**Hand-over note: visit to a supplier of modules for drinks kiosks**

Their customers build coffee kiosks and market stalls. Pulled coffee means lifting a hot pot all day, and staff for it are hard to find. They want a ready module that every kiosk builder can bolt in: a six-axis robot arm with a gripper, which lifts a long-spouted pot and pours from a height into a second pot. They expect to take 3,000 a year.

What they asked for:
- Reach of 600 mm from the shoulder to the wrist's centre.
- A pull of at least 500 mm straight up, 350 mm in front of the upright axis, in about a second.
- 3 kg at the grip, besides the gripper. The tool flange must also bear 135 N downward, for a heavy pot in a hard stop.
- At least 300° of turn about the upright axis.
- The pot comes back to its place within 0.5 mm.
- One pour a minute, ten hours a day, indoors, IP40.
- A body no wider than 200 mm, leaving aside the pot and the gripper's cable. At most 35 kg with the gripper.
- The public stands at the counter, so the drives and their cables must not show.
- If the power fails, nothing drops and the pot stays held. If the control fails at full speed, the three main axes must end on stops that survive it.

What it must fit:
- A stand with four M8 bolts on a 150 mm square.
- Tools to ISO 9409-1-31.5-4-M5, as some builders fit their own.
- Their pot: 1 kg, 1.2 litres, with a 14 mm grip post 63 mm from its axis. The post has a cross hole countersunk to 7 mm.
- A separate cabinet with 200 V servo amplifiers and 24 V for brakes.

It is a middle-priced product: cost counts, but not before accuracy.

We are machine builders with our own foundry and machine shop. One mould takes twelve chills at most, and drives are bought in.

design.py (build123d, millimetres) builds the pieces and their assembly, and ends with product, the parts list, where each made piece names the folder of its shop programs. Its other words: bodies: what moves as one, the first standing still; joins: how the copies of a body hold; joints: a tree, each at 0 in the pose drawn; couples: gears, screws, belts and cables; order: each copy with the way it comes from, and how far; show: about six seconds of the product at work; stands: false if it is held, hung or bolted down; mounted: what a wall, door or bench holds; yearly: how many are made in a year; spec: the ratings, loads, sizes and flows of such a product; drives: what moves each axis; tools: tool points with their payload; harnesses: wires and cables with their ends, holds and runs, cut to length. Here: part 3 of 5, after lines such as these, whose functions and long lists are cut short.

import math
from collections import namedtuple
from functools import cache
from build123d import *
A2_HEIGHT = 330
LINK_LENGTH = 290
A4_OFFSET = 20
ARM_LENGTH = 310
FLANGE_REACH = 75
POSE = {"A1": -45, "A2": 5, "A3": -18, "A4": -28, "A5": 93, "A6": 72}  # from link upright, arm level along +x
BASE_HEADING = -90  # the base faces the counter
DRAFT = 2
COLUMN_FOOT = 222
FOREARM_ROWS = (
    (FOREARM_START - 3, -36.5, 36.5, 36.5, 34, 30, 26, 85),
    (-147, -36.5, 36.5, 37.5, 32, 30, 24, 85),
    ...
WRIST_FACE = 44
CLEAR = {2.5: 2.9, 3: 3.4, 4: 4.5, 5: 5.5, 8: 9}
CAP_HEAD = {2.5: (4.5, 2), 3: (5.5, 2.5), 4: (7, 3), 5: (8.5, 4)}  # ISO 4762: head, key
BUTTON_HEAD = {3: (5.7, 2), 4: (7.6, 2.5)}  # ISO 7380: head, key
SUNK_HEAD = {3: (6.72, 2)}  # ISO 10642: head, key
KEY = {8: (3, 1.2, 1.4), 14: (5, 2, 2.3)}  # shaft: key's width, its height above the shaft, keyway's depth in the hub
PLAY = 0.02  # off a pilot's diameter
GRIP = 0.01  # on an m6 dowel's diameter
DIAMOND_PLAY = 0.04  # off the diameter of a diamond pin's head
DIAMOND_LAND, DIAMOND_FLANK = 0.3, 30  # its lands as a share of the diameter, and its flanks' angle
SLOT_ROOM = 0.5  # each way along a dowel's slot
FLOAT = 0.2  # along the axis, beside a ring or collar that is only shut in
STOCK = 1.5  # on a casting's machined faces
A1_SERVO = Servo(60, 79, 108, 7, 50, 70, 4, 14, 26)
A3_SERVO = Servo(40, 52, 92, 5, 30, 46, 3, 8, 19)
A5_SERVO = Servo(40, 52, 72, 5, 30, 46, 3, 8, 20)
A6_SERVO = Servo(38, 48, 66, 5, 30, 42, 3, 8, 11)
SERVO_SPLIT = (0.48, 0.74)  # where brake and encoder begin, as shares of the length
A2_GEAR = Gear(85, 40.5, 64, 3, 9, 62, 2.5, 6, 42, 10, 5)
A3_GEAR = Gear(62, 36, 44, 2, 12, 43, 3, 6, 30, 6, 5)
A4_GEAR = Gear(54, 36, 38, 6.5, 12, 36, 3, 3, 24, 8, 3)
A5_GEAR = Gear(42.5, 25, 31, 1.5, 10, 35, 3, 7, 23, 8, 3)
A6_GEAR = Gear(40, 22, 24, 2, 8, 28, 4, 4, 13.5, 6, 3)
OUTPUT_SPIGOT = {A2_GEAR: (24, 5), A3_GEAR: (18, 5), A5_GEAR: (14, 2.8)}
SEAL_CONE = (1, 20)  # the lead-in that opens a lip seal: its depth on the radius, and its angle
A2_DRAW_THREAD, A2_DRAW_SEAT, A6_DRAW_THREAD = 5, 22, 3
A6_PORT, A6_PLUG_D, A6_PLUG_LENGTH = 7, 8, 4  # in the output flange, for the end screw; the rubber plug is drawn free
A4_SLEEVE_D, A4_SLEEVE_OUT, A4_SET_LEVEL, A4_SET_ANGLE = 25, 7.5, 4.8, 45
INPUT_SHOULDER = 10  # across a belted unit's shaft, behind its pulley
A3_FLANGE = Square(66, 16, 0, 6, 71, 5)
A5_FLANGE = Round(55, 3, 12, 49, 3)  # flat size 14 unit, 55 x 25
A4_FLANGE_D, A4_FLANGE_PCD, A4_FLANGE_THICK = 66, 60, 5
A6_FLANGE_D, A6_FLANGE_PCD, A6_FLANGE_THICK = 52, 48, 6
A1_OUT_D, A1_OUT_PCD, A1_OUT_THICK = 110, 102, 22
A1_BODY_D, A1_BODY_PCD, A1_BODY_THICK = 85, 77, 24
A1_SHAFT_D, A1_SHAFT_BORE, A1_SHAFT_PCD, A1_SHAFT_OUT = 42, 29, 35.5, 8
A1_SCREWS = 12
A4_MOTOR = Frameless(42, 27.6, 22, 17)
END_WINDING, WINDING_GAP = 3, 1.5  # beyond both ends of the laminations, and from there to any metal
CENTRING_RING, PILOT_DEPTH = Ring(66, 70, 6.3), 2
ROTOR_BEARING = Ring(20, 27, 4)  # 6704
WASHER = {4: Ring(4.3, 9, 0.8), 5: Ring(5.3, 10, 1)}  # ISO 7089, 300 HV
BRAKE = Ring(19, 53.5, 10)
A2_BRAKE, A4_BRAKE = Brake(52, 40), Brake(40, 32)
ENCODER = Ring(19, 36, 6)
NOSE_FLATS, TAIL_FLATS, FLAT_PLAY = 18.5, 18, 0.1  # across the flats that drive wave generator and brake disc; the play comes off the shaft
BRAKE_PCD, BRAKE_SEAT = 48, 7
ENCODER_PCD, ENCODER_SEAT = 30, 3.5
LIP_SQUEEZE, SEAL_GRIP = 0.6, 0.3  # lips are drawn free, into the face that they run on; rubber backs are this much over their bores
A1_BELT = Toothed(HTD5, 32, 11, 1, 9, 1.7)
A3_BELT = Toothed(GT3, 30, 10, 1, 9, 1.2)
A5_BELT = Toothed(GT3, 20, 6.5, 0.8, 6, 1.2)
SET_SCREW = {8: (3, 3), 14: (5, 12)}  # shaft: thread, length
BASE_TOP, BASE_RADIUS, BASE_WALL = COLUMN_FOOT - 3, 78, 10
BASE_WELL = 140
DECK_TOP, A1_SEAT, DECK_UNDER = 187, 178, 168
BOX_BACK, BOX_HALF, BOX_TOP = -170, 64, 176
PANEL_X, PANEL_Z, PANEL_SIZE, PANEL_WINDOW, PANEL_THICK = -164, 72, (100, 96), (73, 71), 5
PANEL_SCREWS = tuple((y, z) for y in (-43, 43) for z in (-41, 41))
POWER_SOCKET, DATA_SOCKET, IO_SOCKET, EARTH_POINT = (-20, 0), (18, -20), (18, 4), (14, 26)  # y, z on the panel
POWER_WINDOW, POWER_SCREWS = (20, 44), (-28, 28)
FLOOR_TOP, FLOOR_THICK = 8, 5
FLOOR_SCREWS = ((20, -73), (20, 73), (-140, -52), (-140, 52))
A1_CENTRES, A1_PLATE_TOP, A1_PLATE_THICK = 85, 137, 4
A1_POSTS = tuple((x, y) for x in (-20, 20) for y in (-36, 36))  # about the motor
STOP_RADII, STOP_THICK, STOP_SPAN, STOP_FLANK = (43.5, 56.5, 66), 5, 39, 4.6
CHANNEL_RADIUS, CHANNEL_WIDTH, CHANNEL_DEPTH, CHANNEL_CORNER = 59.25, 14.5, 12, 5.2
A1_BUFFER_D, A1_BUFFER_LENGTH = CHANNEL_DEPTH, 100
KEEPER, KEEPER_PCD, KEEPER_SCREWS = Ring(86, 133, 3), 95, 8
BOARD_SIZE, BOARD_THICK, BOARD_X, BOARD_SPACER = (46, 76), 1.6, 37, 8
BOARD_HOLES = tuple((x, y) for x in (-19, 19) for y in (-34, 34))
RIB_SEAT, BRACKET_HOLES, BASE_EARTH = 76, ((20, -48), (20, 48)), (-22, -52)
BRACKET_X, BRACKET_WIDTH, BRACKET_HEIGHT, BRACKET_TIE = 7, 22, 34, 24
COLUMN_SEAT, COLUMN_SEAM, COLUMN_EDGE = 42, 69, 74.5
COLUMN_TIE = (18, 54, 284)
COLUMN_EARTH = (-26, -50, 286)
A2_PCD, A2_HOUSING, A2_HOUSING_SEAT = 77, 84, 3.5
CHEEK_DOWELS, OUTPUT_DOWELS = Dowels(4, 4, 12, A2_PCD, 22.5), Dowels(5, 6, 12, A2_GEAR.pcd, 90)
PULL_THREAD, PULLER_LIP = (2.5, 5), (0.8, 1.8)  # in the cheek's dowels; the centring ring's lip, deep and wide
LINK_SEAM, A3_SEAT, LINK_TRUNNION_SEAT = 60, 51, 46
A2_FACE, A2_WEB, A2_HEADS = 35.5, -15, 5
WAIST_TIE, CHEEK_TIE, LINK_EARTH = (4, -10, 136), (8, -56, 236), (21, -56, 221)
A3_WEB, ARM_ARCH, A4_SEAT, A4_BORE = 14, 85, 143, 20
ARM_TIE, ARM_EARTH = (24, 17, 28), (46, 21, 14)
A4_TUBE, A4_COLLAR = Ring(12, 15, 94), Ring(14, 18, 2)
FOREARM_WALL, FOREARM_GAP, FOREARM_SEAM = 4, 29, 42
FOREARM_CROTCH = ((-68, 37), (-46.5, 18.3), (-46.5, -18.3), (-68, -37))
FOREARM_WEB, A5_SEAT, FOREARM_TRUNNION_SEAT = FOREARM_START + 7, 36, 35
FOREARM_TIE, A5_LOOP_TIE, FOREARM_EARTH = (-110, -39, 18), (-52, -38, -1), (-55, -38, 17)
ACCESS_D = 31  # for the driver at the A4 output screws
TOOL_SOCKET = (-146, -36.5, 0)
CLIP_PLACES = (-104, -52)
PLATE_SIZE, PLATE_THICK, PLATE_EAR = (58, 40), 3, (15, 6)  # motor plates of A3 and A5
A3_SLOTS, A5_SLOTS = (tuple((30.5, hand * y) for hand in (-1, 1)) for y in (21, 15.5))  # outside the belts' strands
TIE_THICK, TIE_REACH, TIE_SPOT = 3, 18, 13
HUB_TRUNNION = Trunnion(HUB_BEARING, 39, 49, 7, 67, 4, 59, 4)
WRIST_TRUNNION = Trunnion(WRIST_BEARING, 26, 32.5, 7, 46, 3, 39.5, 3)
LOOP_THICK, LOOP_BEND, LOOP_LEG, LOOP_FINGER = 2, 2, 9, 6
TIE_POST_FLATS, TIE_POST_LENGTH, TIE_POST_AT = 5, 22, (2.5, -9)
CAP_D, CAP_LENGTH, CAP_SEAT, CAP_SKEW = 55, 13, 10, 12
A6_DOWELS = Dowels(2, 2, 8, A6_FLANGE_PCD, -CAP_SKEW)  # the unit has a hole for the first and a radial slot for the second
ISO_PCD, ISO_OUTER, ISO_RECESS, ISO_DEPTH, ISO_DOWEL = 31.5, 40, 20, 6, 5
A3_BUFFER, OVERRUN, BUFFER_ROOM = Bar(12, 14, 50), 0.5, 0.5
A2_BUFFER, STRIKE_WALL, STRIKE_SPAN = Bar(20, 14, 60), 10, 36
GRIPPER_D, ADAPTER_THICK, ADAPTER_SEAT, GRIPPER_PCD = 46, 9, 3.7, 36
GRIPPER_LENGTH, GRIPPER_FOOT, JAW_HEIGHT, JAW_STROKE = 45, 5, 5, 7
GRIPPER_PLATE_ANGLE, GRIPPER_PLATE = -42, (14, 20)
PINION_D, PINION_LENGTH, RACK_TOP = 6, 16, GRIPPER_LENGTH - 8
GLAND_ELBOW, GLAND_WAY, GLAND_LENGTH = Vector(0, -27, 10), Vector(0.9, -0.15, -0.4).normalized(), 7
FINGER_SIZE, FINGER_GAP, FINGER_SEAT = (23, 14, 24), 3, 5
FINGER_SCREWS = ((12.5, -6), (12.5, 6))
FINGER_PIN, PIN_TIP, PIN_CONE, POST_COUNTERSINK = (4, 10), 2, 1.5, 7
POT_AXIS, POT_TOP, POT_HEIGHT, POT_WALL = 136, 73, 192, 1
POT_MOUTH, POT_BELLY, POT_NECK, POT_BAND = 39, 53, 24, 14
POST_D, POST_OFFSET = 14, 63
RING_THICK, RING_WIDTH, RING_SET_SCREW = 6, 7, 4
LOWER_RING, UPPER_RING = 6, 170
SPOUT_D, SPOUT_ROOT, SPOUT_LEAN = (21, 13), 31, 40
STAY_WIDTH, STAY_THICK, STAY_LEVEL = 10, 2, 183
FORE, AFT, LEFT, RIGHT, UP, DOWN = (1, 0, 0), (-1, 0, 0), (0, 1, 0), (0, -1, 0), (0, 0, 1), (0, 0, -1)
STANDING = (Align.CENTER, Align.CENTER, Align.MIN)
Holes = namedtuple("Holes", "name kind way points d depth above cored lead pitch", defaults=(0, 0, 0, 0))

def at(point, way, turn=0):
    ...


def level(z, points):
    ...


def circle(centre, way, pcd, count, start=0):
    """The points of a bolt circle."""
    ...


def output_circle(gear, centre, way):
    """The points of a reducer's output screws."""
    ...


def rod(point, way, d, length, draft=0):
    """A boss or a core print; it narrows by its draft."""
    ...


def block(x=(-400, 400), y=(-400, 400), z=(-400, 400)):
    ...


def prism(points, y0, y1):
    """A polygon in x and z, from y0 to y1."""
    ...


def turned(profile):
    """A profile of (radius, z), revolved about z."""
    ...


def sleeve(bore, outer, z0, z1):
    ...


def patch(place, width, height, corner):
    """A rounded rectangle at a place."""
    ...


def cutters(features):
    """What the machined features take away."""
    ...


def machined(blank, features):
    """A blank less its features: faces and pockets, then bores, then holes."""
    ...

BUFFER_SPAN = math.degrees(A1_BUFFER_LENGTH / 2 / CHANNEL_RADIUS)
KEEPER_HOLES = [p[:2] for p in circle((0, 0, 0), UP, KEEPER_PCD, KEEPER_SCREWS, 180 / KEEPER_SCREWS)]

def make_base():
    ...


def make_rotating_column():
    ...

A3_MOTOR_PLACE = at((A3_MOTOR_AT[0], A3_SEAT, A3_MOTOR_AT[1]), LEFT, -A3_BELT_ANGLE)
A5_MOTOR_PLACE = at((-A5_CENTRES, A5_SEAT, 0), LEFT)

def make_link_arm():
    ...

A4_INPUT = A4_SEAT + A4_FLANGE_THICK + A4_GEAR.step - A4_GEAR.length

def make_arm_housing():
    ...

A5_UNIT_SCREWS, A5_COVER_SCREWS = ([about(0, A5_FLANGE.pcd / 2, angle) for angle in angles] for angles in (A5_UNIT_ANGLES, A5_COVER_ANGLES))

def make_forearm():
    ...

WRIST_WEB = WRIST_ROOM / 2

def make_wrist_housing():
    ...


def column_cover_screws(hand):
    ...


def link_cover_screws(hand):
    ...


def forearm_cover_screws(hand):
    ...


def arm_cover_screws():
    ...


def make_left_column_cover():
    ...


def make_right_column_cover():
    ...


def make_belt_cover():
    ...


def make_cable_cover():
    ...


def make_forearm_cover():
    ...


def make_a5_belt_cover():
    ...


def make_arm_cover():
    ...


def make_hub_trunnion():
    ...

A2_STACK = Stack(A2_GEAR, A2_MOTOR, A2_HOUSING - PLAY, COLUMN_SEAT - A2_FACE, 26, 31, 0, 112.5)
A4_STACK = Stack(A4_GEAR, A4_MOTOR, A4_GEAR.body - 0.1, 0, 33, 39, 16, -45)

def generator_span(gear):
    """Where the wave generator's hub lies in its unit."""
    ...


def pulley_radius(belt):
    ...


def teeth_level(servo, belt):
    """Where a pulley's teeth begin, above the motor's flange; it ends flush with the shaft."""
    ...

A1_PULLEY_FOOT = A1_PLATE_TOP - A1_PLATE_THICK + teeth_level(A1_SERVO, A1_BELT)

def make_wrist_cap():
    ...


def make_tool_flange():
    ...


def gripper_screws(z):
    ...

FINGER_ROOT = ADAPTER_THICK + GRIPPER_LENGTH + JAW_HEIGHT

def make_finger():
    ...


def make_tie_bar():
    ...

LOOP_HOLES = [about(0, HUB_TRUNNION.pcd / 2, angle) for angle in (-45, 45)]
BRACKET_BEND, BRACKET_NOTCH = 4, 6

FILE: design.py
BRACKET_EDGE = BRACKET_X + TIE_THICK + BRACKET_BEND
BOARD_PLACES = [(BOARD_X + x, y) for x, y in BOARD_HOLES]


def bracket_outline():
    """The flat that carries the board, with an ear for each rib."""
    with BuildSketch() as sketch:
        with Locations((BOARD_X, 0)):
            RectangleRounded(*BOARD_SIZE, 3)
        SlotCenterPoint((BRACKET_HOLES[0][0], 0), BRACKET_HOLES[0], 2 * (BRACKET_HOLES[0][0] - BRACKET_EDGE))
        with Locations(*BRACKET_HOLES):
            Circle(CLEAR[4] / 2, mode=Mode.SUBTRACT)
    return sketch.face()


def bracket_features():
    return [Holes("threads", "tap", UP, level(TIE_THICK, BOARD_PLACES), 3, TIE_THICK + 2)]


def make_harness_bracket():
    """It hangs with its tab and the board toward the base's open foot, where ties and plugs are in reach."""
    inside = BRACKET_X + TIE_THICK
    with BuildPart() as part:
        with BuildSketch(Plane.XZ) as bend:
            Polygon((BRACKET_X, 0), (BOARD_X, 0), (BOARD_X, TIE_THICK), (inside, TIE_THICK), (inside, BRACKET_HEIGHT), (BRACKET_X, BRACKET_HEIGHT), align=None)
            fillet(bend.vertices().sort_by_distance((inside, TIE_THICK, 0))[0], BRACKET_BEND)
            fillet(bend.vertices().sort_by_distance((BRACKET_X, 0, 0))[0], BRACKET_BEND + TIE_THICK)
        extrude(amount=BRACKET_WIDTH / 2, both=True)
        with BuildSketch(Plane.YZ.offset(BRACKET_X)):  # notches for the tie
            with Locations((-BRACKET_WIDTH / 2, BRACKET_TIE), (BRACKET_WIDTH / 2, BRACKET_TIE)):
                Circle(BRACKET_NOTCH)
        extrude(amount=TIE_THICK, mode=Mode.SUBTRACT)
        extrude(bracket_outline(), TIE_THICK, dir=UP)
    return machined(part.part, bracket_features())


def make_encoder_board():
    with BuildPart() as part:
        with BuildSketch():
            Rectangle(*BOARD_SIZE)
            with Locations(*BOARD_HOLES):
                Circle(1.6, mode=Mode.SUBTRACT)
        extrude(amount=BOARD_THICK)
    return part.part


# ---------------------------------------------------------------- bought: servo motors, z = 0 on the flange, the shaft toward +z
def servo_outline(servo, relieved=True):
    with BuildSketch() as sketch:
        Rectangle(servo.size, servo.size)
        Circle(servo.corner / 2, mode=Mode.INTERSECT)
        with PolarLocations(servo.pcd / 2 + 3 * relieved, 4, 45):
            if relieved:
                SlotCenterToCenter(6, CAP_HEAD[servo.thread][0] + 0.8, mode=Mode.SUBTRACT)
            else:
                Circle(CLEAR[servo.thread] / 2, mode=Mode.SUBTRACT)
    return sketch.face()


def servo_levels(servo):
    """Where brake and encoder begin, and where the motor ends."""
    return [-round(servo.length * share) for share in (*SERVO_SPLIT, 1)]


def servo_sockets(servo):
    """The mouths of the power and the encoder socket, both on the -x side."""
    brake, encoder, end = servo_levels(servo)
    return (-servo.size / 2, 0, encoder + 7.5), (-servo.size / 2, 0, encoder - 2.6)


POST_THREAD = [Holes("tie post", "mill", AFT, [(-A6_SERVO.size / 2, TIE_POST_AT[1], TIE_POST_AT[0] - WRIST_FACE)], 3, 6.5)]
A6_SHAFT_THREAD = [Holes("end screw", "mill", UP, [(0, 0, A6_SERVO.reach)], A6_DRAW_THREAD, 8)]


def servo_stator(servo):
    brake = servo_levels(servo)[0]
    with BuildPart() as part:
        extrude(servo_outline(servo, False), servo.flange, dir=DOWN)
        extrude(servo_outline(servo), -brake, dir=DOWN)
        Cylinder((servo.pilot - PLAY) / 2, 2.5, align=STANDING)
        Hole(servo.shaft / 2 + 0.03)
        add(rod((0, 0, -servo.flange), DOWN, servo.size / 2 + 1, -brake), mode=Mode.SUBTRACT)
    return part.part

def servo_brake(servo):
    brake, encoder, _ = servo_levels(servo)
    x, _, z = servo_sockets(servo)[0]
    with BuildPart() as part:
        extrude(Pos(0, 0, brake) * servo_outline(servo), brake - encoder, dir=DOWN)
        add([rod((0, 0, brake), DOWN, servo.shaft + 0.06, 50), rod((0, 0, brake - 1), DOWN, servo.size * 0.7, 3),
             block((x, x + 6.2), (-5.2, 5.2), (z - 3.7, z + 3.7))], mode=Mode.SUBTRACT)
    return machined(part.part, POST_THREAD * (servo is A6_SERVO))


def servo_encoder(servo):
    _, encoder, end = servo_levels(servo)
    x, _, z = servo_sockets(servo)[1]
    with BuildPart() as part:
        extrude(Pos(0, 0, encoder) * servo_outline(servo), encoder - end, dir=DOWN)
        add([rod((0, 0, encoder), DOWN, servo.size * 0.7, 12), block((x, x + 3.2), (-3.9, 3.9), (z - 2.3, z + 2.3))], mode=Mode.SUBTRACT)
    return part.part


def keyed_shaft(d, z0, z1, key0, key1, play=PLAY):
    with BuildPart() as part:
        add(rod((0, 0, z0), UP, d - play, z1 - z0))
        chamfer(part.edges().filter_by(GeomType.CIRCLE), 0.4)
        add(block((0, d / 2 + KEY[d][1]), (-KEY[d][0] / 2, KEY[d][0] / 2), (key0, key1)))
    return part.part


def flatted(d, across, length):
    return rod((0, 0, 0), UP, d, length) & block(y=(-across / 2, across / 2))


def servo_rotor(servo):
    """Shaft, magnets, brake disc and code disc."""
    brake, encoder, _ = servo_levels(servo)
    with BuildPart() as part:
        add(keyed_shaft(servo.shaft, encoder - 8, servo.reach, servo.reach - 0.75 * servo.shaft, servo.reach - 0.5))
        add([rod((0, 0, -servo.flange - 0.1), DOWN, servo.size / 2, -brake - servo.flange - 0.2),
             rod((0, 0, brake - 1.3), DOWN, servo.size * 0.7 - 2, 2.4), rod((0, 0, encoder - 5), DOWN, servo.size * 0.7 - 3, 1)])
    return machined(part.part, A6_SHAFT_THREAD * (servo is A6_SERVO))


# ---------------------------------------------------------------- bought: strain-wave units, z = 0 on the input face, the output toward +z
def tapped(name, z, way, pcd, count, d, depth, start=0):
    return Holes(name, "mill", way, circle((0, 0, z), UP, pcd, count, start), d, depth)


def output_threads(gear):
    return [Holes("output", "mill", UP, output_circle(gear, (0, 0, gear.length), UP), gear.thread, gear.thick - 0.2)]


HOUSING_THREADS = {
    A2_GEAR: [tapped("cheek", 0, DOWN, A2_PCD, 8, 4, 9)],
    A4_GEAR: [tapped("motor", 0, DOWN, BRAKE_PCD, 4, 3, 10)],
    A5_GEAR: [Holes("cover", "mill", DOWN, level(0, A5_COVER_SCREWS), 3, 8)],
    A6_GEAR: [tapped("motor", 0, DOWN, A6_SERVO.pcd, 4, 3, A6_FLANGE_THICK, 45)],
}
GENERATOR_THREADS = {
    A2_GEAR: [Holes("end screw", "mill", DOWN, [(0, 0, generator_span(A2_GEAR)[1])], A2_DRAW_THREAD, 11.5)],
    A4_GEAR: [Holes("set screw", "mill", way, [(0, way[1] * A4_SLEEVE_D / 2, -A4_SET_LEVEL)], 3, (A4_SLEEVE_D - NOSE_FLATS) / 2) for way in (LEFT, RIGHT)],
}
A1_BODY_THREADS = [tapped("deck", 0, DOWN, A1_BODY_PCD, A1_SCREWS, 4, 9)]
A1_SHAFT_THREADS = [tapped("pulley", -A1_SHAFT_OUT, DOWN, A1_SHAFT_PCD, 6, 3, 9)]


def dowel_holes(dowels, z, way):
    return [tapped("dowels", z, way, dowels.pcd, 2, dowels.head, dowels.length / 2, -dowels.start)]


def input_shaft(gear, flange):
    return INPUT_SHOULDER if flange else {A2_GEAR: ROTOR_BEARING.bore, A4_GEAR: A4_SLEEVE_D, A6_GEAR: 12}[gear]


def bearing_boss(gear, flange, play=0):
    return rod((0, 0, 0), UP, input_shaft(gear, flange) + 10 + 2 * play, gear.boss + play)


def roller_race(gear, play=0):
    """The crossed rollers, drawn as one ring on the output flange."""
    r, z, reach = gear.out / 2, gear.length - (gear.thick + gear.step) / 2, min(1.8, 0.4 * (gear.thick - gear.step)) + play
    return turned([(r - reach, z), (r, z - reach), (r + reach, z), (r, z + reach)])


def sleeve_race(play=0):
    """The A4 unit's input bearing, 25 x 32 x 4 between shoulders and circlips: its balls, drawn as one ring on the sleeve."""
    return Pos(0, 0, (A4_GEAR.back - PILOT_DEPTH) / 2) * Solid.make_torus(A4_SLEEVE_D / 2 + 0.5, 1.5 + play)


def circular_spline(gear, flange=None):
    """The housing, with the rigid ring gear and the outer race of the output bearing."""
    top = gear.length - gear.step
    with BuildPart() as part:
        Cylinder((gear.body - PLAY) / 2, top, align=STANDING)
        if gear in (A2_GEAR, A3_GEAR):
            end = part.faces().sort_by(Axis.Z)[-1]
            chamfer(end.edges(), SEAL_CONE[0], SEAL_CONE[0] / math.tan(math.radians(SEAL_CONE[1])), reference=end)
        if gear is A5_GEAR:
            Cylinder(flange.d / 2, flange.end, align=STANDING)
            with Locations(*(at(p, DOWN) for p in level(0, A5_UNIT_SCREWS))):
                CounterBoreHole(CLEAR[flange.thread] / 2, 3.1, flange.seat)
        if gear is A3_GEAR:
            with BuildSketch(Plane.XY.offset(flange.start)):
                RectangleRounded(flange.side, flange.side, flange.corner)
                with PolarLocations(flange.pcd / 2, 4, 45):
                    Circle(CLEAR[flange.thread] / 2, mode=Mode.SUBTRACT)
            extrude(amount=flange.end - flange.start)
        if gear is A4_GEAR:
            with BuildSketch(Plane.XY.offset(top)):
                Circle(A4_FLANGE_D / 2)
                with PolarLocations(A4_FLANGE_PCD / 2, 8, 22.5):
                    Circle(CLEAR[3] / 2, mode=Mode.SUBTRACT)
            extrude(amount=-A4_FLANGE_THICK)
            add(rod((0, 0, 0), DOWN, A4_MOTOR.outer, PILOT_DEPTH))  # centres the motor housing
            add(sleeve_race(0.05), mode=Mode.SUBTRACT)
        if gear is A2_GEAR:
            add([sleeve(CENTRING_RING.bore - 0.5, CENTRING_RING.outer, 0, PILOT_DEPTH), *cutters(dowel_holes(CHEEK_DOWELS, 0, DOWN))], mode=Mode.SUBTRACT)
        if gear is A6_GEAR:
            with BuildSketch():
                Circle(A6_FLANGE_D / 2)
                with PolarLocations(A6_FLANGE_PCD / 2, 4, CAP_SKEW):
                    Circle(CLEAR[2.5] / 2, mode=Mode.SUBTRACT)
                slip = A6_DOWELS.head + GRIP + PLAY
                with PolarLocations(A6_DOWELS.pcd / 2, 1, A6_DOWELS.start):
                    Circle(slip / 2, mode=Mode.SUBTRACT)
                with PolarLocations(A6_FLANGE_D / 2, 1, A6_DOWELS.start + 180):  # open to the rim, under the cap's skirt
                    SlotCenterToCenter(A6_FLANGE_D - A6_DOWELS.pcd + 2 * SLOT_ROOM, slip, mode=Mode.SUBTRACT)
            extrude(amount=A6_FLANGE_THICK)
            Cylinder(A6_SERVO.pilot / 2, 3, align=STANDING, mode=Mode.SUBTRACT)
        Hole(input_shaft(gear, flange) / 2 + 0.02)
        add([rod((0, 0, gear.back), UP, gear.cup + 0.2, gear.length - gear.thick - gear.back + 0.2) - bearing_boss(gear, flange),
             rod((0, 0, gear.length), DOWN, gear.out + 0.06, gear.thick + 0.2), roller_race(gear, 0.05)], mode=Mode.SUBTRACT)
    return machined(part.part, HOUSING_THREADS.get(gear, ()))


def flexspline(gear):
    """The thin toothed cup on its output flange."""
    r, cup, inner = (gear.out - PLAY) / 2, gear.cup / 2, gear.length - gear.thick
    bore = {A4_GEAR: A4_TUBE.outer - 0.08, A6_GEAR: A6_PORT}.get(gear, 0) / 2
    with BuildPart() as part:
        add(turned([(bore, inner - 0.8), (cup - 0.6, inner - 0.8), (cup - 0.6, gear.back + 0.3), (cup, gear.back + 0.3), (cup, inner), (r, inner),
                    (r, gear.length - 0.3), (r - 0.3, gear.length), (bore, gear.length)]))
        add(roller_race(gear))
        if gear in OUTPUT_SPIGOT:
            add(rod((0, 0, gear.length), UP, OUTPUT_SPIGOT[gear][0] - PLAY, OUTPUT_SPIGOT[gear][1]))
            chamfer(part.edges().group_by(Axis.Z)[-1], 0.5)
    return machined(part.part, output_threads(gear) + dowel_holes(OUTPUT_DOWELS, gear.length, UP) * (gear is A2_GEAR))


def wave_generator(gear, flange=None, servo=None, belt=None):
    """The cam in its thin ball bearing; the belted units have it on an input shaft, with a shoulder for the pulley."""
    z0, z1 = generator_span(gear)
    with BuildPart() as part:
        add(rod((0, 0, z1), DOWN, gear.cup - 1.3, z1 - gear.back - 0.5))
        add(bearing_boss(gear, flange, 0.5), mode=Mode.SUBTRACT)
        if flange:
            shoulder = flange.end - teeth_level(servo, belt)
            add([keyed_shaft(servo.shaft, shoulder - belt.face, z0, shoulder - belt.face + 0.5, shoulder - 0.5), rod((0, 0, shoulder), UP, INPUT_SHOULDER, z1 - shoulder)])
        elif gear is A6_GEAR:
            add([keyed_shaft(A6_SERVO.shaft, 0, A6_SERVO.reach, z0, A6_SERVO.reach - 0.2, 0), rod((0, 0, 0), UP, CLEAR[A6_DRAW_THREAD], z1)], mode=Mode.SUBTRACT)
        elif gear is A4_GEAR:
            add([rod((0, 0, z1), DOWN, A4_SLEEVE_D, z1 + A4_SLEEVE_OUT), sleeve_race()])
            add(Pos(0, 0, -A4_SLEEVE_OUT) * flatted(ROTOR_BEARING.bore, NOSE_FLATS, gear.length), mode=Mode.SUBTRACT)
        else:
            add(rod((0, 0, z0), UP, ROTOR_BEARING.outer, gear.length - gear.thick - 1.5 - z0))
            add(flatted(ROTOR_BEARING.bore, NOSE_FLATS, z1), mode=Mode.SUBTRACT)
    return machined(part.part, GENERATOR_THREADS.get(gear, ()))


def make_a1_circular_spline():
    r, top, bore = (A1_BODY_D - PLAY) / 2, A1_BODY_THICK, A1_SHAFT_D / 2 + 0.03
    return machined(turned([(bore, 0), (r - 0.3, 0), (r, 0.3), (r, top + 5), (r + 3, top + 8), (r, top + 11), (r, top + 15), (31.1, top + 15), (31.1, 7), (bore, 7)]), A1_BODY_THREADS)


def make_a1_flexspline():
    r, foot, top, bore = A1_BODY_D / 2 + 0.03, A1_BODY_THICK, A1_BODY_THICK + A1_OUT_THICK, A1_SHAFT_D / 2 + 0.03
    hat = turned([(bore, top), (bore, top - 6), (30.4, top - 6), (30.4, 8), (31, 8), (31, foot + 15.5), (r, foot + 15.5), (r, foot + 11.02), (r + 3.02, foot + 8),
                  (r, foot + 4.98), (r, foot), (A1_OUT_D / 2, foot), (A1_OUT_D / 2, top - 0.3), (A1_OUT_D / 2 - 0.3, top)])
    return machined(hat, [Holes("screws", "mill", UP, circle((0, 0, top), UP, A1_OUT_PCD, A1_SCREWS), CLEAR[4], A1_OUT_THICK)])


def make_a1_wave_generator():
    r, bore, top = (A1_SHAFT_D - PLAY) / 2, A1_SHAFT_BORE / 2, A1_BODY_THICK + A1_OUT_THICK - 1
    return machined(turned([(bore, -A1_SHAFT_OUT), (r, -A1_SHAFT_OUT), (r, 8), (30.35, 8), (30.35, 20), (r, 20), (r, top), (bore, top)]), A1_SHAFT_THREADS)


# ---------------------------------------------------------------- bought: frameless motors, brake, encoder, bearings, seals, belts
def frameless_stator(motor):
    """z = 0 where its laminations seat in the housing; an end winding stands free at each end."""
    with BuildPart() as part:
        add(sleeve(motor.gap + 1, motor.outer - 4 * WINDING_GAP, -motor.length - END_WINDING, END_WINDING))
        fillet(part.edges().filter_by(GeomType.CIRCLE), 0.5)
        add(sleeve(motor.gap, motor.outer, -motor.length, 0))
    return part.part


def frameless_rotor(motor):
    return sleeve(motor.bore, motor.gap - 0.8, -motor.length, 0)


def brake_socket(brake):
    return Rot(0, 0, 45) * Pos(brake.flats / 2, 0, 6.8)


def encoder_socket():
    return Rot(0, 0, 45) * Pos(ENCODER.outer / 2, 0, 3)


BRAKE_THREADS = [tapped("encoder", BRAKE.width, UP, ENCODER_PCD, 2, 2.5, 5.6)]


def brake_magnet(brake):
    with BuildPart() as part:
        add(sleeve(BRAKE.bore + 2, BRAKE.outer, 0, BRAKE.width))
        Box(brake.flats, brake.flats, BRAKE.width, rotation=(0, 0, 45), align=STANDING, mode=Mode.INTERSECT)
        add(rod((0, 0, 1), UP, brake.disc + 1, 2.6), mode=Mode.SUBTRACT)
        with Locations(*circle((0, 0, BRAKE.width), UP, BRAKE_PCD, 4)):
            CounterBoreHole(CLEAR[3] / 2, 3.2, BRAKE.width - BRAKE_SEAT)
        with Locations(brake_socket(brake)):
            Box(6.4, 4.2, 4.5, mode=Mode.SUBTRACT)
    return machined(part.part, BRAKE_THREADS)


def brake_disc(brake):
    with BuildPart() as part:
        add(rod((0, 0, 1.1), UP, brake.disc, 2.4))
        add(flatted(BRAKE.bore, TAIL_FLATS, BRAKE.width), mode=Mode.SUBTRACT)
    return part.part


def make_encoder_head():
    with BuildPart() as part:
        add(sleeve(BRAKE.bore + 1, ENCODER.outer, 0, ENCODER.width))
        add(rod((0, 0, 0.8), UP, 24, 4.4), mode=Mode.SUBTRACT)
        with Locations(*circle((0, 0, ENCODER.width), UP, ENCODER_PCD, 2)):
            CounterBoreHole(CLEAR[2.5] / 2, 2.5, ENCODER.width - ENCODER_SEAT)
        with Locations(encoder_socket()):
            Box(6.4, 7.8, 4.5, mode=Mode.SUBTRACT)
    return part.part


def make_encoder_ring():
    return sleeve(ENCODER.bore, 23.4, 1, 5)


def inner_ring(bearing):
    return sleeve(bearing.bore, bearing.bore + (bearing.outer - bearing.bore) * 0.32, 0, bearing.width)


def outer_ring(bearing):
    """With its balls and seals, which stand back from the faces."""
    r, wall, w = bearing.outer / 2, (bearing.outer - bearing.bore) / 2, bearing.width
    race, lip = r - 0.3 * wall, r - 0.68 * wall + 0.03
    return turned([(race, 0), (r, 0), (r, w), (race, w), (race, w - 0.3), (lip, w - 0.3), (lip, 0.3), (race, 0.3)])


def lip_seal(seal):
    r, bore, w = (seal.outer + SEAL_GRIP) / 2, seal.bore / 2, seal.width
    return turned([(bore + 1, 0), (r, 0), (r, w), (r - 1.2, w), (r - 1.2, 1.2), (bore + 1.8, 1.2), (bore + 1, w - 0.5), (bore - LIP_SQUEEZE, w - 1)])


def make_base_seal():
    """Pressed into the base's rim; its lip runs under the column."""
    r, top = (BASE_WELL + SEAL_GRIP) / 2, COLUMN_FOOT - BASE_TOP + LIP_SQUEEZE
    return turned([(r - 1.5, -4.5), (r, -4.5), (r, 0), (BASE_RADIUS - 0.5, 0), (BASE_RADIUS - 0.5, top), (BASE_RADIUS - 2, top), (BASE_RADIUS - 4, 1.5), (r - 1.5, 1.5)])


def toothed_belt(belt, centres):
    """Its back, from the motor's axis along x."""
    d = 2 * pulley_radius(belt) + 0.04
    with BuildPart() as part:
        with BuildSketch(Plane.XY.offset((belt.face - belt.width) / 2)):
            with Locations((centres / 2, 0)):
                SlotCenterToCenter(centres, d + 2 * belt.back)
                SlotCenterToCenter(centres, d, mode=Mode.SUBTRACT)
        extrude(amount=belt.width)
    return part.part


# ---------------------------------------------------------------- bought: gripper, sockets and small parts
JAW_THREADS = [Holes("finger", "mill", UP, [(z, y, GRIPPER_LENGTH + JAW_HEIGHT) for y, z in FINGER_SCREWS], 3, 7)]


def jaw_rail(play=0):
    """The T-section that a jaw slides on, in x and z."""
    top = GRIPPER_LENGTH
    half = [(11 + play, top - 7 - play), (11 + play, top - 3 + play), (9 + play, top - 3 + play), (9 + play, top + JAW_HEIGHT)]
    return half + [(-x, z) for x, z in half[::-1]]


def make_gripper_body():
    r = GRIPPER_D / 2
    with BuildPart() as part:
        add(turned([(0, -2), (7.98, -2), (7.98, 0), (r - 0.5, 0), (r, 0.5), (r, GRIPPER_LENGTH - 18), (0, GRIPPER_LENGTH - 18)]))
        with BuildSketch(Plane.XY.offset(GRIPPER_LENGTH - 18)):
            RectangleRounded(GRIPPER_D, GRIPPER_D + 2, 10)
        extrude(amount=18)
        chamfer(part.faces().sort_by(Axis.Z)[-1].edges(), 1)
        add([rod(GLAND_ELBOW + (0, -4.5, 0), LEFT, 9, 12), Solid.make_cylinder(3.5, GLAND_LENGTH, Plane(GLAND_ELBOW, z_dir=GLAND_WAY))])
        face = Plane(Rot(0, 0, GRIPPER_PLATE_ANGLE) * at((r + 1, 0, 2 + GRIPPER_PLATE[1] / 2), FORE))
        with BuildSketch(face):  # the driver's lid, with its blanking plug and two screws
            RectangleRounded(*GRIPPER_PLATE[::-1], 2)
        extrude(amount=-4)
        with Locations(face * Pos(-3.5, 0)):
            Cylinder(4.5, 2, align=STANDING)
        with Locations(*(face * Pos(6.5, y) for y in (-3.5, 3.5))):
            Cylinder(2, 1.2, align=STANDING)
        reach = 13 + JAW_STROKE
        add([prism(jaw_rail(0.04), -GRIPPER_D, GRIPPER_D), block((-8.5, 8.5), (-reach, reach), (RACK_TOP - 4.5, GRIPPER_LENGTH)),
             rod((0, 0, RACK_TOP), DOWN, PINION_D + 0.06, PINION_LENGTH)], mode=Mode.SUBTRACT)
        with Locations(*gripper_screws(GRIPPER_LENGTH)):
            CounterBoreHole(CLEAR[3] / 2, 3.1, GRIPPER_LENGTH - GRIPPER_FOOT)
    return part.part


def make_gripper_jaw():
    """The slide, and under it the rack that the pinion drives."""
    rack = (PINION_D / 2 + 0.05, 8)
    with BuildPart() as part:
        add([prism(jaw_rail(), 0.6, FINGER_GAP + FINGER_SIZE[1] - 1), block(rack, (-12, 12), (RACK_TOP - 4, RACK_TOP)),
             block(rack, (6, 12), (RACK_TOP, RACK_TOP + 1))])
    return machined(part.part, JAW_THREADS)


def make_power_socket():
    """z = 0 on the connector plate's outer face."""
    with BuildPart() as part:
        with BuildSketch():
            RectangleRounded(68, 28, 5)
            with Locations(*((z, 0) for z in POWER_SCREWS)):
                Circle(CLEAR[4] / 2, mode=Mode.SUBTRACT)
        extrude(amount=4)
        extrude(patch(Pos(0, 0, 4), 46, 26, 4), 16)
        extrude(patch(Pos(0, 0, 9), 42, 22, 2), 11, mode=Mode.SUBTRACT)
        extrude(patch(Pos(0, 0, -8), POWER_WINDOW[1] - 0.6, POWER_WINDOW[0] - 0.6, 2), 8)
        with Locations((0, 0, 9)), GridLocations(4, 4, 10, 4):
            Hole(0.8, 6)
    return part.part


def round_socket(thread, collar, length, inside):
    """A panel socket; z = 0 under its collar."""
    r = thread / 2
    return turned([(0, -inside), (r, -inside), (r, 0), (collar / 2, 0), (collar / 2, 3), (r, 3), (r, length), (r - 1.2, length), (r - 1.2, 4), (0, 4)])


TOOL_PLUG_HEIGHT, TOOL_PLUG_REACH = 22.4, 18


def make_tool_plug():
    """An angled M8 plug, locked by its coupling nut; its cable leaves along +x."""
    with BuildPart() as part:
        add(turned([(4, 3), (4.9, 3), (4.9, 12), (4.3, 12), (4.3, 13), (4.9, 13), (4.9, TOOL_PLUG_HEIGHT + 4), (3.5, TOOL_PLUG_HEIGHT + 5.5),
                    (0, TOOL_PLUG_HEIGHT + 5.5), (0, 10), (4, 10)]))
        add(rod((0, 0, TOOL_PLUG_HEIGHT), FORE, 8.5, TOOL_PLUG_REACH, 2))
    return part.part


TOOL_CABLE = 5.5  # over its spiral wrap


def make_cable_clip():
    """z = 0 on its adhesive foot; the cable runs along x."""
    with BuildPart() as part:
        Box(13, 13, 1.5, align=STANDING)
        add(rod((-2.5, 0, 1.5 + TOOL_CABLE / 2), FORE, TOOL_CABLE + 2.4, 5))
        add(rod((-2.5, 0, 1.6 + TOOL_CABLE / 2), FORE, TOOL_CABLE, 5), mode=Mode.SUBTRACT)
    return part.part


def make_access_plug():
    """z = 0 under its head; two barbed legs catch behind the cast wall."""
    r, catch = (ACCESS_D - 0.2) / 2, -FOREARM_WALL - 0.4
    with BuildPart() as part:
        add(turned([(0, 0), (r - 0.9, 0), (r - 0.9, catch - 2), (r - 0.3, catch - 2), (r + 0.55, catch - 0.3), (r + 0.55, catch), (r, catch), (r, 0),
                    (r + 1.4, 0), (r + 1.4, 0.6), (r + 0.6, 1.2), (0, 1.2)]))
        add([block((hand * 3, hand * r * 2), z=(catch - 2, -FOREARM_WALL + 1)) for hand in (1, -1)], mode=Mode.SUBTRACT)
        add([block((hand * 3, hand * 5), z=(catch, 0)) for hand in (1, -1)], mode=Mode.SUBTRACT)
    return part.part


def hexagon_spacer(flats, length, stud):
    """Male-female, M3; z = 0 under its hexagon."""
    with BuildPart() as part:
        with BuildSketch():
            RegularPolygon(flats / 2, 6, major_radius=False)
        extrude(amount=length)
        add(rod((0, 0, 0), DOWN, 3, stud))
        add(rod((0, 0, length), DOWN, 3, 6), mode=Mode.SUBTRACT)
    return part.part


def make_a1_buffer():
    """A length of round cord, bent into its channel; it swells into the channel's corners."""
    with BuildPart() as part:
        with BuildSketch(Plane.XZ.rotated((0, 0, -BUFFER_SPAN))):
            with Locations((CHANNEL_RADIUS, A1_BUFFER_D / 2)):
                Circle(A1_BUFFER_D / 2)
        revolve(axis=Axis.Z, revolution_arc=2 * BUFFER_SPAN)
    return part.part


def bar_buffer(bar):
    """z = 0 on the face that is struck."""
    with BuildPart() as part:
        Box(bar.width, bar.length, bar.height, align=STANDING)
        fillet(part.edges().filter_by(Axis.Y), 1.5)
    return part.part


def make_a6_port_plug():
    with BuildPart() as part:
        Cylinder(A6_PLUG_D / 2, A6_PLUG_LENGTH, align=STANDING)
        chamfer(part.edges().filter_by(GeomType.CIRCLE), 0.5)
    return part.part


def stem_buffer(buffer):
    """z = 0 under its head."""
    r, stem = buffer.d / 2, (buffer.stem + SEAL_GRIP) / 2
    return turned([(0, -buffer.long), (stem - 0.5, -buffer.long), (stem, 0.8 - buffer.long), (stem, 0), (r, 0), (r - 0.3, buffer.high - 1), (r - 1.3, buffer.high), (0, buffer.high)])


def make_finger_pin():
    """z = 0 at its tip; its ridges as a plain oversize."""
    r, length = (FINGER_PIN[0] + 0.06) / 2, FINGER_PIN[1]
    return turned([(0, 0), (r - PIN_CONE, 0), (r, PIN_CONE), (r, length - 0.4), (r - 0.4, length), (0, length)])


def pot_ring_outline(radius):
    with BuildSketch() as sketch:
        Circle(radius + RING_WIDTH)
        SlotCenterPoint((-POST_OFFSET / 2, 0), (-POST_OFFSET, 0), POST_D + 12)
        fillet([v for v in sketch.vertices() if -POST_OFFSET + 1 < v.X < 0], 4)
    return sketch.face()


def make_coffee_pot():
    """The stall's long-spouted pot with its grip post; z = 0 under its bottom, the spout toward +x."""
    lean = math.radians(SPOUT_LEAN)
    spout = Plane(Pos(POT_BELLY - 2, 0, SPOUT_ROOT) * Rot(0, SPOUT_LEAN, 0)).offset(-15)
    length = (POT_HEIGHT - SPOUT_ROOT) / math.cos(lean) + 25

    def vessel(wall):
        return [turned([(0, wall), (POT_BELLY - 3, wall), (POT_BELLY - wall, 3), (POT_BELLY - wall, POT_BAND), (POT_MOUTH - wall, POT_HEIGHT - POT_NECK),
                        (POT_MOUTH - wall, POT_HEIGHT), (0, POT_HEIGHT)]), Solid.make_cone(SPOUT_D[0] / 2 - wall, SPOUT_D[1] / 2 - wall, length, spout)]

    with BuildPart() as part:
        add(vessel(0))
        for radius, height in ((POT_BELLY, LOWER_RING), (POT_MOUTH, UPPER_RING)):
            extrude(Pos(0, 0, height) * pot_ring_outline(radius), RING_THICK, dir=UP)
            add(rod((radius + RING_WIDTH - 2, 0, height + RING_THICK / 2), FORE, RING_SET_SCREW, 3), mode=Mode.SUBTRACT)
        add(rod((-POST_OFFSET, 0, LOWER_RING), UP, POST_D, POT_HEIGHT - 2))
        add(block((0, POT_BELLY - 2 + (STAY_LEVEL - SPOUT_ROOT) * math.tan(lean)), (-STAY_WIDTH / 2, STAY_WIDTH / 2), (STAY_LEVEL, STAY_LEVEL + STAY_THICK)))
        with Locations(*(at((-POST_OFFSET, way[1] * POST_D / 2, POT_HEIGHT - POT_TOP), way) for way in (LEFT, RIGHT))):
            CounterSinkHole(FINGER_PIN[0] / 2 + 0.1, POST_COUNTERSINK / 2, POST_D / 2, 90)
        add([*vessel(POT_WALL), block(x=(POT_MOUTH + 1, 400), z=(POT_HEIGHT - 2, 400))], mode=Mode.SUBTRACT)
    return part.part


def dowel(d, length):
    with BuildPart() as part:
        Cylinder((d + GRIP) / 2, length, align=STANDING)
        chamfer(part.edges().filter_by(GeomType.CIRCLE), d / 10)
    return part.part


def diamond_pin(dowels):
    """A round shank above, and below it a head that is relieved to two lands, which face along y."""
    r, land, slope = (dowels.head - DIAMOND_PLAY) / 2, DIAMOND_LAND * dowels.head / 2, math.tan(math.radians(DIAMOND_FLANK))
    tip = math.sqrt(r ** 2 - land ** 2) + land / slope
    with BuildSketch() as head:
        Polygon((tip * slope, 0), (0, tip), (-tip * slope, 0), (0, -tip), align=None)
        Circle(r, mode=Mode.INTERSECT)
    with BuildPart() as part:
        add(dowel(dowels.head, dowels.length))
        split(bisect_by=Plane.XY.offset(dowels.length / 2), keep=Keep.BOTTOM)
        add(dowel(dowels.d, dowels.length))
        with BuildSketch():
            Circle(dowels.head)
            add(head.sketch, mode=Mode.SUBTRACT)
        extrude(amount=dowels.length / 2 + FLOAT, mode=Mode.SUBTRACT)
    return part.part


DOWEL_THREAD = [Holes("puller", "mill", UP, [(0, 0, CHEEK_DOWELS.length)], *PULL_THREAD)]


@cache
def screw(name):
    """An ISO 4762 cap screw, an ISO 4026 set screw, an ISO 10642 countersunk screw or an ISO 7380 button screw, by its name."""
    d, length = map(float, name.split(" M")[1].split("x"))
    r, shank = d / 2, [(0, -length), (0.38 * d, -length), (d / 2, 0.12 * d - length)]
    if name.startswith("Cap"):
        (head, key), high = CAP_HEAD[d], d
        top = [(r, 0), (head / 2, 0), (head / 2, 0.9 * high), (0.45 * head, high)]
    elif name.startswith("Set"):
        key, high, top = d / 2, 0, [(r, 0)]
    elif name.startswith("Countersunk"):
        (head, key), high = SUNK_HEAD[d], 0
        top = [(r, r - head / 2), (head / 2, 0)]
    else:
        (head, key), high = BUTTON_HEAD[d], 0.55 * d
        top = [(r, 0), (head / 2, 0), (head / 2, 0.15 * high), (0.42 * head, 0.6 * high), (0.25 * head, high)]
    with BuildPart() as part:
        add(turned([*shank, *top, (0, high)]))
        with BuildSketch(Plane.XY.offset(high)):
            RegularPolygon(key / 2, 6, major_radius=False)
        extrude(amount=-(0.55 * high or 0.4 * d), mode=Mode.SUBTRACT)
    return part.part


# ---------------------------------------------------------------- places
BASE = Rot(0, 0, BASE_HEADING)
COLUMN = Rot(0, 0, POSE["A1"])
LINK = COLUMN * Pos(0, 0, A2_HEIGHT) * Rot(0, POSE["A2"], 0)
ARM = LINK * Pos(0, 0, LINK_LENGTH) * Rot(0, POSE["A3"], 0)
FOREARM = ARM * Pos(ARM_LENGTH, 0, A4_OFFSET) * Rot(POSE["A4"], 0, 0)
WRIST = FOREARM * Rot(0, POSE["A5"], 0)
TOOL = WRIST * Rot(POSE["A6"], 0, 0) * Pos(FLANGE_REACH, 0, 0)
FLANGE = TOOL * at((0, 0, 0), FORE)
POT = TOOL * Pos(POT_AXIS, 0, POT_TOP - POT_HEIGHT)
FLIP = Rot(180, 0, 0)

A1_UNIT = BASE * Pos(0, 0, A1_SEAT)
A1_DRIVE = BASE * Pos(-A1_CENTRES, 0, A1_PLATE_TOP - A1_PLATE_THICK)
A1_MOTOR = A1_DRIVE * Rot(0, 0, 90)
A2_UNIT = COLUMN * at((0, A2_FACE, A2_HEIGHT), RIGHT)
A2_DRIVE = A2_UNIT * FLIP
A3_UNIT = LINK * at((0, A3_SEAT + A3_FLANGE.end, LINK_LENGTH), RIGHT)
A3_MOTOR = LINK * A3_MOTOR_PLACE
A4_UNIT = ARM * at((A4_INPUT, 0, A4_OFFSET), FORE)
A4_DRIVE = A4_UNIT * FLIP
A4_SHAFT = A4_DRIVE * Rot(0, 0, A4_SET_ANGLE - 90)
A5_UNIT = FOREARM * at((0, A5_SEAT + A5_FLANGE.end, 0), RIGHT)
A5_MOTOR = FOREARM * A5_MOTOR_PLACE
A6_UNIT = WRIST * at((WRIST_FACE, 0, 0), FORE)
A6_MOTOR = A6_UNIT * Rot(0, 0, -90)
FRAMELESS = ((A2_DRIVE, A2_STACK), (A4_DRIVE, A4_STACK))
BRAKES = {"A2": (A2_BRAKE, "Brake"), "A4": (A4_BRAKE, "A4 brake")}
BELTED = {"A1": (A1_MOTOR, A1_SERVO, A1_BELT), "A3": (A3_MOTOR, A3_SERVO, A3_BELT), "A5": (A5_MOTOR, A5_SERVO, A5_BELT)}
PULLEY_PLACES = {
    **{f"{axis} rotor": motor * Pos(0, 0, teeth_level(servo, belt)) for axis, (motor, servo, belt) in BELTED.items()},
    "A3 input": A3_UNIT * Pos(0, 0, A3_FLANGE.end - teeth_level(A3_SERVO, A3_BELT)) * FLIP,
    "A5 input": A5_UNIT * Pos(0, 0, A5_FLANGE.end - teeth_level(A5_SERVO, A5_BELT)) * FLIP,
}
A2_TRUNNION = COLUMN * at((0, -COLUMN_SEAT, A2_HEIGHT), LEFT)
A3_TRUNNION = LINK * at((0, -LINK_TRUNNION_SEAT, LINK_LENGTH), LEFT)
A5_TRUNNION = FOREARM * at((0, -FOREARM_TRUNNION_SEAT, 0), LEFT)
LOOP_BRACKET = A3_TRUNNION * Pos(0, 0, -HUB_TRUNNION.thick)
TIE_POST = WRIST * at((TIE_POST_AT[0], -A6_SERVO.size / 2, TIE_POST_AT[1]), RIGHT)
WRIST_BAR = TIE_POST * Pos(0, 0, TIE_POST_LENGTH)
FLOOR = BASE * Pos(0, 0, FLOOR_TOP - FLOOR_THICK)
PANEL = BASE * at((PANEL_X, 0, PANEL_Z), AFT)
BRACKET = BASE * Pos(0, 0, RIB_SEAT) * FLIP

# Earth screws on bare seats: link, seat, the way that it faces, and the way that the lug points.
# The wrist is earthed by the A6 motor's case, through the reducer's flange on its bare nose.
EARTHS = {
    "panel": (BASE, (PANEL_X, EARTH_POINT[0], PANEL_Z + EARTH_POINT[1]), FORE, RIGHT),
    "base": (BASE, (*BASE_EARTH, RIB_SEAT), DOWN, (-0.6, 0.8, 0)),
    "column": (COLUMN, COLUMN_EARTH, RIGHT, DOWN),
    "link": (LINK, LINK_EARTH, RIGHT, DOWN),
    "arm": (ARM, ARM_EARTH, UP, (0.6, -0.8, 0)),
    "forearm": (FOREARM, FOREARM_EARTH, RIGHT, AFT),
}
EARTH_SEATS = [link * at(seat, way) for link, seat, way, _ in EARTHS.values()]
TOOL_OUTLET = FOREARM * at(TOOL_SOCKET, RIGHT)
CLIPS = [FOREARM * at((x, -FOREARM_ROWS[-1][3], 0), RIGHT) for x in CLIP_PLACES]
DATA_CLIP = BASE * Pos(-62, BOX_HALF - BASE_WALL, -STOCK) * Rot(DRAFT, 0, 0) * at((0, 0, 36), RIGHT)

# A tie bar: its link, seat, the way the seat faces, and the ways of its arm and finger.
TIES = {
    "column": (COLUMN, (COLUMN_TIE[0], -COLUMN_TIE[1], COLUMN_TIE[2]), RIGHT, AFT, DOWN),
    "A2": (COLUMN, COLUMN_TIE, LEFT, AFT, DOWN),
    "waist": (LINK, WAIST_TIE, RIGHT, AFT, DOWN),
    "cheek": (LINK, CHEEK_TIE, RIGHT, AFT, DOWN),
    "arm": (ARM, ARM_TIE, UP, RIGHT, AFT),
    "forearm": (FOREARM, FOREARM_TIE, RIGHT, DOWN, FORE),
    "A5 loop": (FOREARM, A5_LOOP_TIE, RIGHT, DOWN, FORE),
}


def tie_bar_place(link, seat, way, arm, finger):
    normal = Vector(arm).cross(Vector(finger))
    return link * Plane(Vector(seat) + (Vector(way) - normal) * TIE_THICK / 2, x_dir=arm, z_dir=normal).location


def bolted(place, z, way, pcd, count, start=0):
    return [place * at(p, way) for p in circle((0, 0, z), UP, pcd, count, start)]


def standing(place, points, way):
    return [place * at(p, way) for p in points]


def set_on_shaft(body):
    _, servo, belt = BELTED[body[:2]]
    d, length = SET_SCREW[servo.shaft]
    return f"Set screw M{d}x{length}", body, [PULLEY_PLACES[body] * at((0, (servo.shaft - PLAY) / 2 + length, belt.face / 2), LEFT)]


def dowelled(place, dowels, pin):
    return [head * Rot(0, 0, dowels.start) * pin for head in bolted(place, -dowels.length / 2, UP, dowels.pcd, 2, dowels.start)]


def sunk(link, screws, way, head, thread):
    return [link * at(seat, way) * Pos(0, 0, h) for seat, h, d in screws if (h, d) == (head, thread)]


A1_OUTPUT_HEADS = bolted(COLUMN, A1_SEAT + A1_BODY_THICK, DOWN, A1_OUT_PCD, A1_SCREWS, -360 / A1_SCREWS)
# Sets of screws: size, body, and the places of their seats. Cap screws are 12.9 and button screws 10.9, all with a dry locking patch.
SCREWS = {
    "A1 output": ("Cap screw M4x30", "column", A1_OUTPUT_HEADS[3:]),
    "A1 stop": ("Cap screw M4x35", "column", [head * Pos(0, 0, STOP_THICK) for head in A1_OUTPUT_HEADS[:3]]),
    "A1 keeper": ("Button screw M4x12", "base", standing(BASE, level(DECK_TOP + KEEPER.width, KEEPER_HOLES), UP)),
    "A1 pulley": ("Cap screw M3x30", "A1 input", bolted(BASE, A1_PULLEY_FOOT, DOWN, A1_SHAFT_PCD, 6)),
    "A1 unit": ("Cap screw M4x16", "base", bolted(BASE, DECK_UNDER, DOWN, A1_BODY_PCD, A1_SCREWS)),
    "A1 motor": ("Cap screw M4x12", "base", bolted(A1_MOTOR, -A1_SERVO.flange, DOWN, A1_SERVO.pcd, 4, 45)),
    "A1 plate": ("Cap screw M5x16", "base", standing(A1_DRIVE, level(0, A1_POSTS), DOWN)),
    **{body: set_on_shaft(body) for body in PULLEY_PLACES},
    "A2 output": ("Cap screw M5x12", "link", standing(LINK, output_circle(A2_GEAR, (0, A2_WEB + A2_HEADS, 0), RIGHT), RIGHT)),
    "A2 generator": ("Cap screw M5x50", "A2 rotor", [A2_DRIVE * Pos(0, 0, A2_DRAW_SEAT)]),
    "A2 unit": ("Cap screw M4x40", "column", bolted(A2_DRIVE, COLUMN_SEAM - A2_FACE, UP, A2_PCD, 8)),
    "A2 brake": ("Cap screw M3x12", "column", bolted(A2_DRIVE, A2_STACK.brake + BRAKE_SEAT, UP, BRAKE_PCD, 4)),
    "A2 encoder": ("Cap screw M2.5x8", "column", bolted(A2_DRIVE, A2_STACK.brake + BRAKE.width + ENCODER_SEAT, UP, ENCODER_PCD, 2)),
    "A2 trunnion": ("Cap screw M4x10", "column", bolted(A2_TRUNNION, -HUB_TRUNNION.thick, DOWN, HUB_TRUNNION.pcd, 4, 45)),
    "A3 unit": ("Cap screw M5x16", "link", bolted(A3_UNIT, A3_FLANGE.start, DOWN, A3_FLANGE.pcd, 4, 45)),
    "A3 output": ("Cap screw M5x16", "arm", standing(ARM, circle((0, A3_WEB + 1, 0), RIGHT, A3_GEAR.pcd, A3_GEAR.count), RIGHT)),
    "A3 trunnion": ("Cap screw M4x10", "link", standing(LOOP_BRACKET * Rot(0, 0, 180), level(0, LOOP_HOLES), DOWN)),
    "loop bracket": ("Cap screw M4x12", "link", standing(LOOP_BRACKET, level(-LOOP_THICK, LOOP_HOLES), DOWN)),
    "A3 motor": ("Cap screw M3x8", "link", bolted(A3_MOTOR, -A3_SERVO.flange, DOWN, A3_SERVO.pcd, 4, 45)),
    "A3 plate": ("Button screw M4x10", "link", standing(A3_MOTOR, level(PLATE_THICK, A3_SLOTS), UP)),
    "A4 generator": ("Set screw M3x3", "A4 rotor", [A4_SHAFT * at((0, way[1] * ((NOSE_FLATS - FLAT_PLAY) / 2 + 3), A4_SET_LEVEL), way) for way in (LEFT, RIGHT)]),
    "A4 motor": ("Cap screw M3x55", "arm", bolted(A4_DRIVE, A4_STACK.brake + BRAKE_SEAT, UP, BRAKE_PCD, 4)),
    "A4 encoder": ("Cap screw M2.5x8", "arm", bolted(A4_DRIVE, A4_STACK.brake + BRAKE.width + ENCODER_SEAT, UP, ENCODER_PCD, 2)),
    "A4 unit": ("Cap screw M3x12", "arm", bolted(A4_UNIT, A4_GEAR.length - A4_GEAR.step, UP, A4_FLANGE_PCD, 8, 22.5)),
    "A4 output": ("Cap screw M3x12", "forearm", standing(FOREARM, circle((FOREARM_WEB, 0, 0), FORE, A4_GEAR.pcd, A4_GEAR.count), FORE)),
    "A5 unit": ("Cap screw M3x16", "forearm", standing(A5_UNIT, level(A5_FLANGE.seat, A5_UNIT_SCREWS), DOWN)),
    "A5 output": ("Countersunk screw M3x8", "wrist", standing(WRIST, circle((0, WRIST_WEB, 0), RIGHT, A5_GEAR.pcd, A5_GEAR.count), RIGHT)),
    "A5 trunnion": ("Button screw M3x8", "forearm", bolted(A5_TRUNNION, -WRIST_TRUNNION.thick, DOWN, WRIST_TRUNNION.pcd, 4, 45)),
    "A5 motor": ("Cap screw M3x8", "forearm", bolted(A5_MOTOR, -A5_SERVO.flange, DOWN, A5_SERVO.pcd, 4, 45)),
    "A5 plate": ("Button screw M4x10", "forearm", standing(A5_MOTOR, level(PLATE_THICK, A5_SLOTS), UP)),
    "A6 motor": ("Cap screw M3x10", "wrist", bolted(A6_MOTOR, -A6_SERVO.flange, DOWN, A6_SERVO.pcd, 4, 45)),
    "A6 generator": ("Button screw M3x8", "A6 rotor", [A6_MOTOR * Pos(0, 0, generator_span(A6_GEAR)[1])]),
    "wrist tie": ("Button screw M3x6", "wrist", [WRIST_BAR * Pos(0, 0, LOOP_THICK)]),
    "A6 unit": ("Cap screw M2.5x16", "wrist", bolted(A6_UNIT, CAP_SEAT, UP, A6_FLANGE_PCD, 4, CAP_SKEW)),
    "A6 output": ("Cap screw M3x8", "tool", bolted(FLANGE, -ISO_DEPTH, UP, A6_GEAR.pcd, A6_GEAR.count)),
    "adapter": ("Cap screw M5x12", "tool", bolted(FLANGE, ADAPTER_SEAT, UP, ISO_PCD, 4, 45)),
    "gripper": ("Cap screw M3x12", "tool", standing(FLANGE, gripper_screws(ADAPTER_THICK + GRIPPER_FOOT), UP)),
    **{f"{hand} finger": ("Cap screw M3x10", f"{hand} jaw", standing(TOOL * turn, [(FINGER_ROOT + FINGER_SEAT, y, z) for y, z in FINGER_SCREWS], FORE))
       for hand, turn in (("left", Pos()), ("right", FLIP))},
    "board": ("Button screw M3x6", "base", standing(BRACKET, level(TIE_THICK + BOARD_SPACER + BOARD_THICK, BOARD_PLACES), UP)),
    "bracket": ("Button screw M4x10", "base", standing(BRACKET, level(TIE_THICK, BRACKET_HOLES), UP)),
    "floor plate": ("Button screw M4x12", "base", standing(FLOOR, level(0, FLOOR_SCREWS), DOWN)),
    "power socket": ("Button screw M4x8", "base", standing(PANEL, [(z, POWER_SOCKET[0], PANEL_THICK + 4) for z in POWER_SCREWS], UP)),
    "connector plate": ("Button screw M4x12", "base", standing(PANEL, [(z, y, PANEL_THICK) for y, z in PANEL_SCREWS], UP)),
    **{f"{name} tie": ("Button screw M4x10", body, [link * at(seat, way) * Pos(0, 0, TIE_THICK)])
       for (name, (link, seat, way, _, _)), body in zip(TIES.items(), ("column", "column", "link", "link", "arm", "forearm", "forearm"))},
    "arm cover": ("Button screw M3x10", "arm", sunk(ARM, arm_cover_screws(), UP, 4, 3)),
    "belt cover low": ("Button screw M3x10", "link", sunk(LINK, link_cover_screws(1), LEFT, 4, 3)),
    "waist": ("Button screw M3x8", "link", sunk(LINK, link_cover_screws(-1), RIGHT, 2, 3)),
    "left forearm front": ("Button screw M3x8", "forearm", sunk(FOREARM, forearm_cover_screws(1), LEFT, 2, 3)),
}
for hand, name in ((1, "left"), (-1, "right")):
    SCREWS |= {
        f"{name} column top": ("Button screw M3x12", "column", sunk(COLUMN, column_cover_screws(hand), (0, hand, 0), 6, 3)),
        f"{name} column low": ("Button screw M3x8", "column", sunk(COLUMN, column_cover_screws(hand), (0, hand, 0), 2, 3)),
        f"{name} cheek": ("Button screw M3x12", "link", sunk(LINK, link_cover_screws(hand), (0, hand, 0), 6, 3)),
        f"{name} cheek large": ("Button screw M4x12", "link", sunk(LINK, link_cover_screws(hand), (0, hand, 0), 6, 4)),
        f"{name} forearm": ("Button screw M3x10", "forearm", sunk(FOREARM, forearm_cover_screws(hand), (0, hand, 0), 4, 3)),
    }
WASHERED = {"A1 plate": 5, "A2 output": 5, "A3 plate": 4, "A5 plate": 4}  # the sets that have a hard washer under each head


def screws_of(size):
    return [place * Pos(0, 0, WASHER[WASHERED[key]].width if key in WASHERED else 0) * screw(size) for key, (name, _, places) in SCREWS.items() if name == size for place in places]


def washers_of(d):
    washer = sleeve(WASHER[d].bore, WASHER[d].outer, 0, WASHER[d].width)
    return [place * washer for key in WASHERED if WASHERED[key] == d for place in SCREWS[key][2]]


def numbered(pieces):
    """The names of the copies in each set, from the piece that it uses."""
    used, names = {}, {}
    for key, piece in pieces.items():
        names[key] = [f"{piece}-{used.get(piece, 0) + k + 1}" for k in range(len(SCREWS[key][2]))]
        used[piece] = used.get(piece, 0) + len(names[key])
    return names


def spot(place, point=(0, 0, 0)):
    return [round(v, 3) for v in (place * Pos(point)).position]


def heading(place, way):
    return [round(v, 6) for v in (place * Pos(way)).position - place.position]


if __name__ == "__main__":
    hub_trunnion, tie_bar, a1_buffer, a2_buffer, a3_buffer = make_hub_trunnion(), make_tie_bar(), make_a1_buffer(), bar_buffer(A2_BUFFER), bar_buffer(A3_BUFFER)
    finger, jaw, clip, spacer = make_finger(), make_gripper_jaw(), make_cable_clip(), hexagon_spacer(5.5, BOARD_SPACER, 4)
    assembly = Compound(children=[
        BASE * make_base(),  # Base-1
        COLUMN * make_rotating_column(),  # Rotating column-1
        LINK * make_link_arm(),  # Link arm-1
        ARM * make_arm_housing(),  # Arm housing-1
        FOREARM * make_forearm(),  # Forearm-1
        WRIST * make_wrist_housing(),  # Wrist housing-1
        COLUMN * make_left_column_cover(),  # Left column cover-1
        COLUMN * make_right_column_cover(),  # Right column cover-1
        LINK * make_belt_cover(),  # Belt cover-1
        LINK * make_cable_cover(),  # Cable cover-1
        ARM * make_arm_cover(),  # Arm cover-1
        FOREARM * make_a5_belt_cover(),  # A5 belt cover-1
        FOREARM * make_forearm_cover(),  # Forearm cover-1
        FOREARM * at((FOREARM_CROTCH[1][0], 0, 0), FORE) * make_access_plug(),  # Access plug-1
        A6_UNIT * make_wrist_cap(),  # Wrist cap-1
        FLANGE * make_tool_flange(),  # Tool flange-1
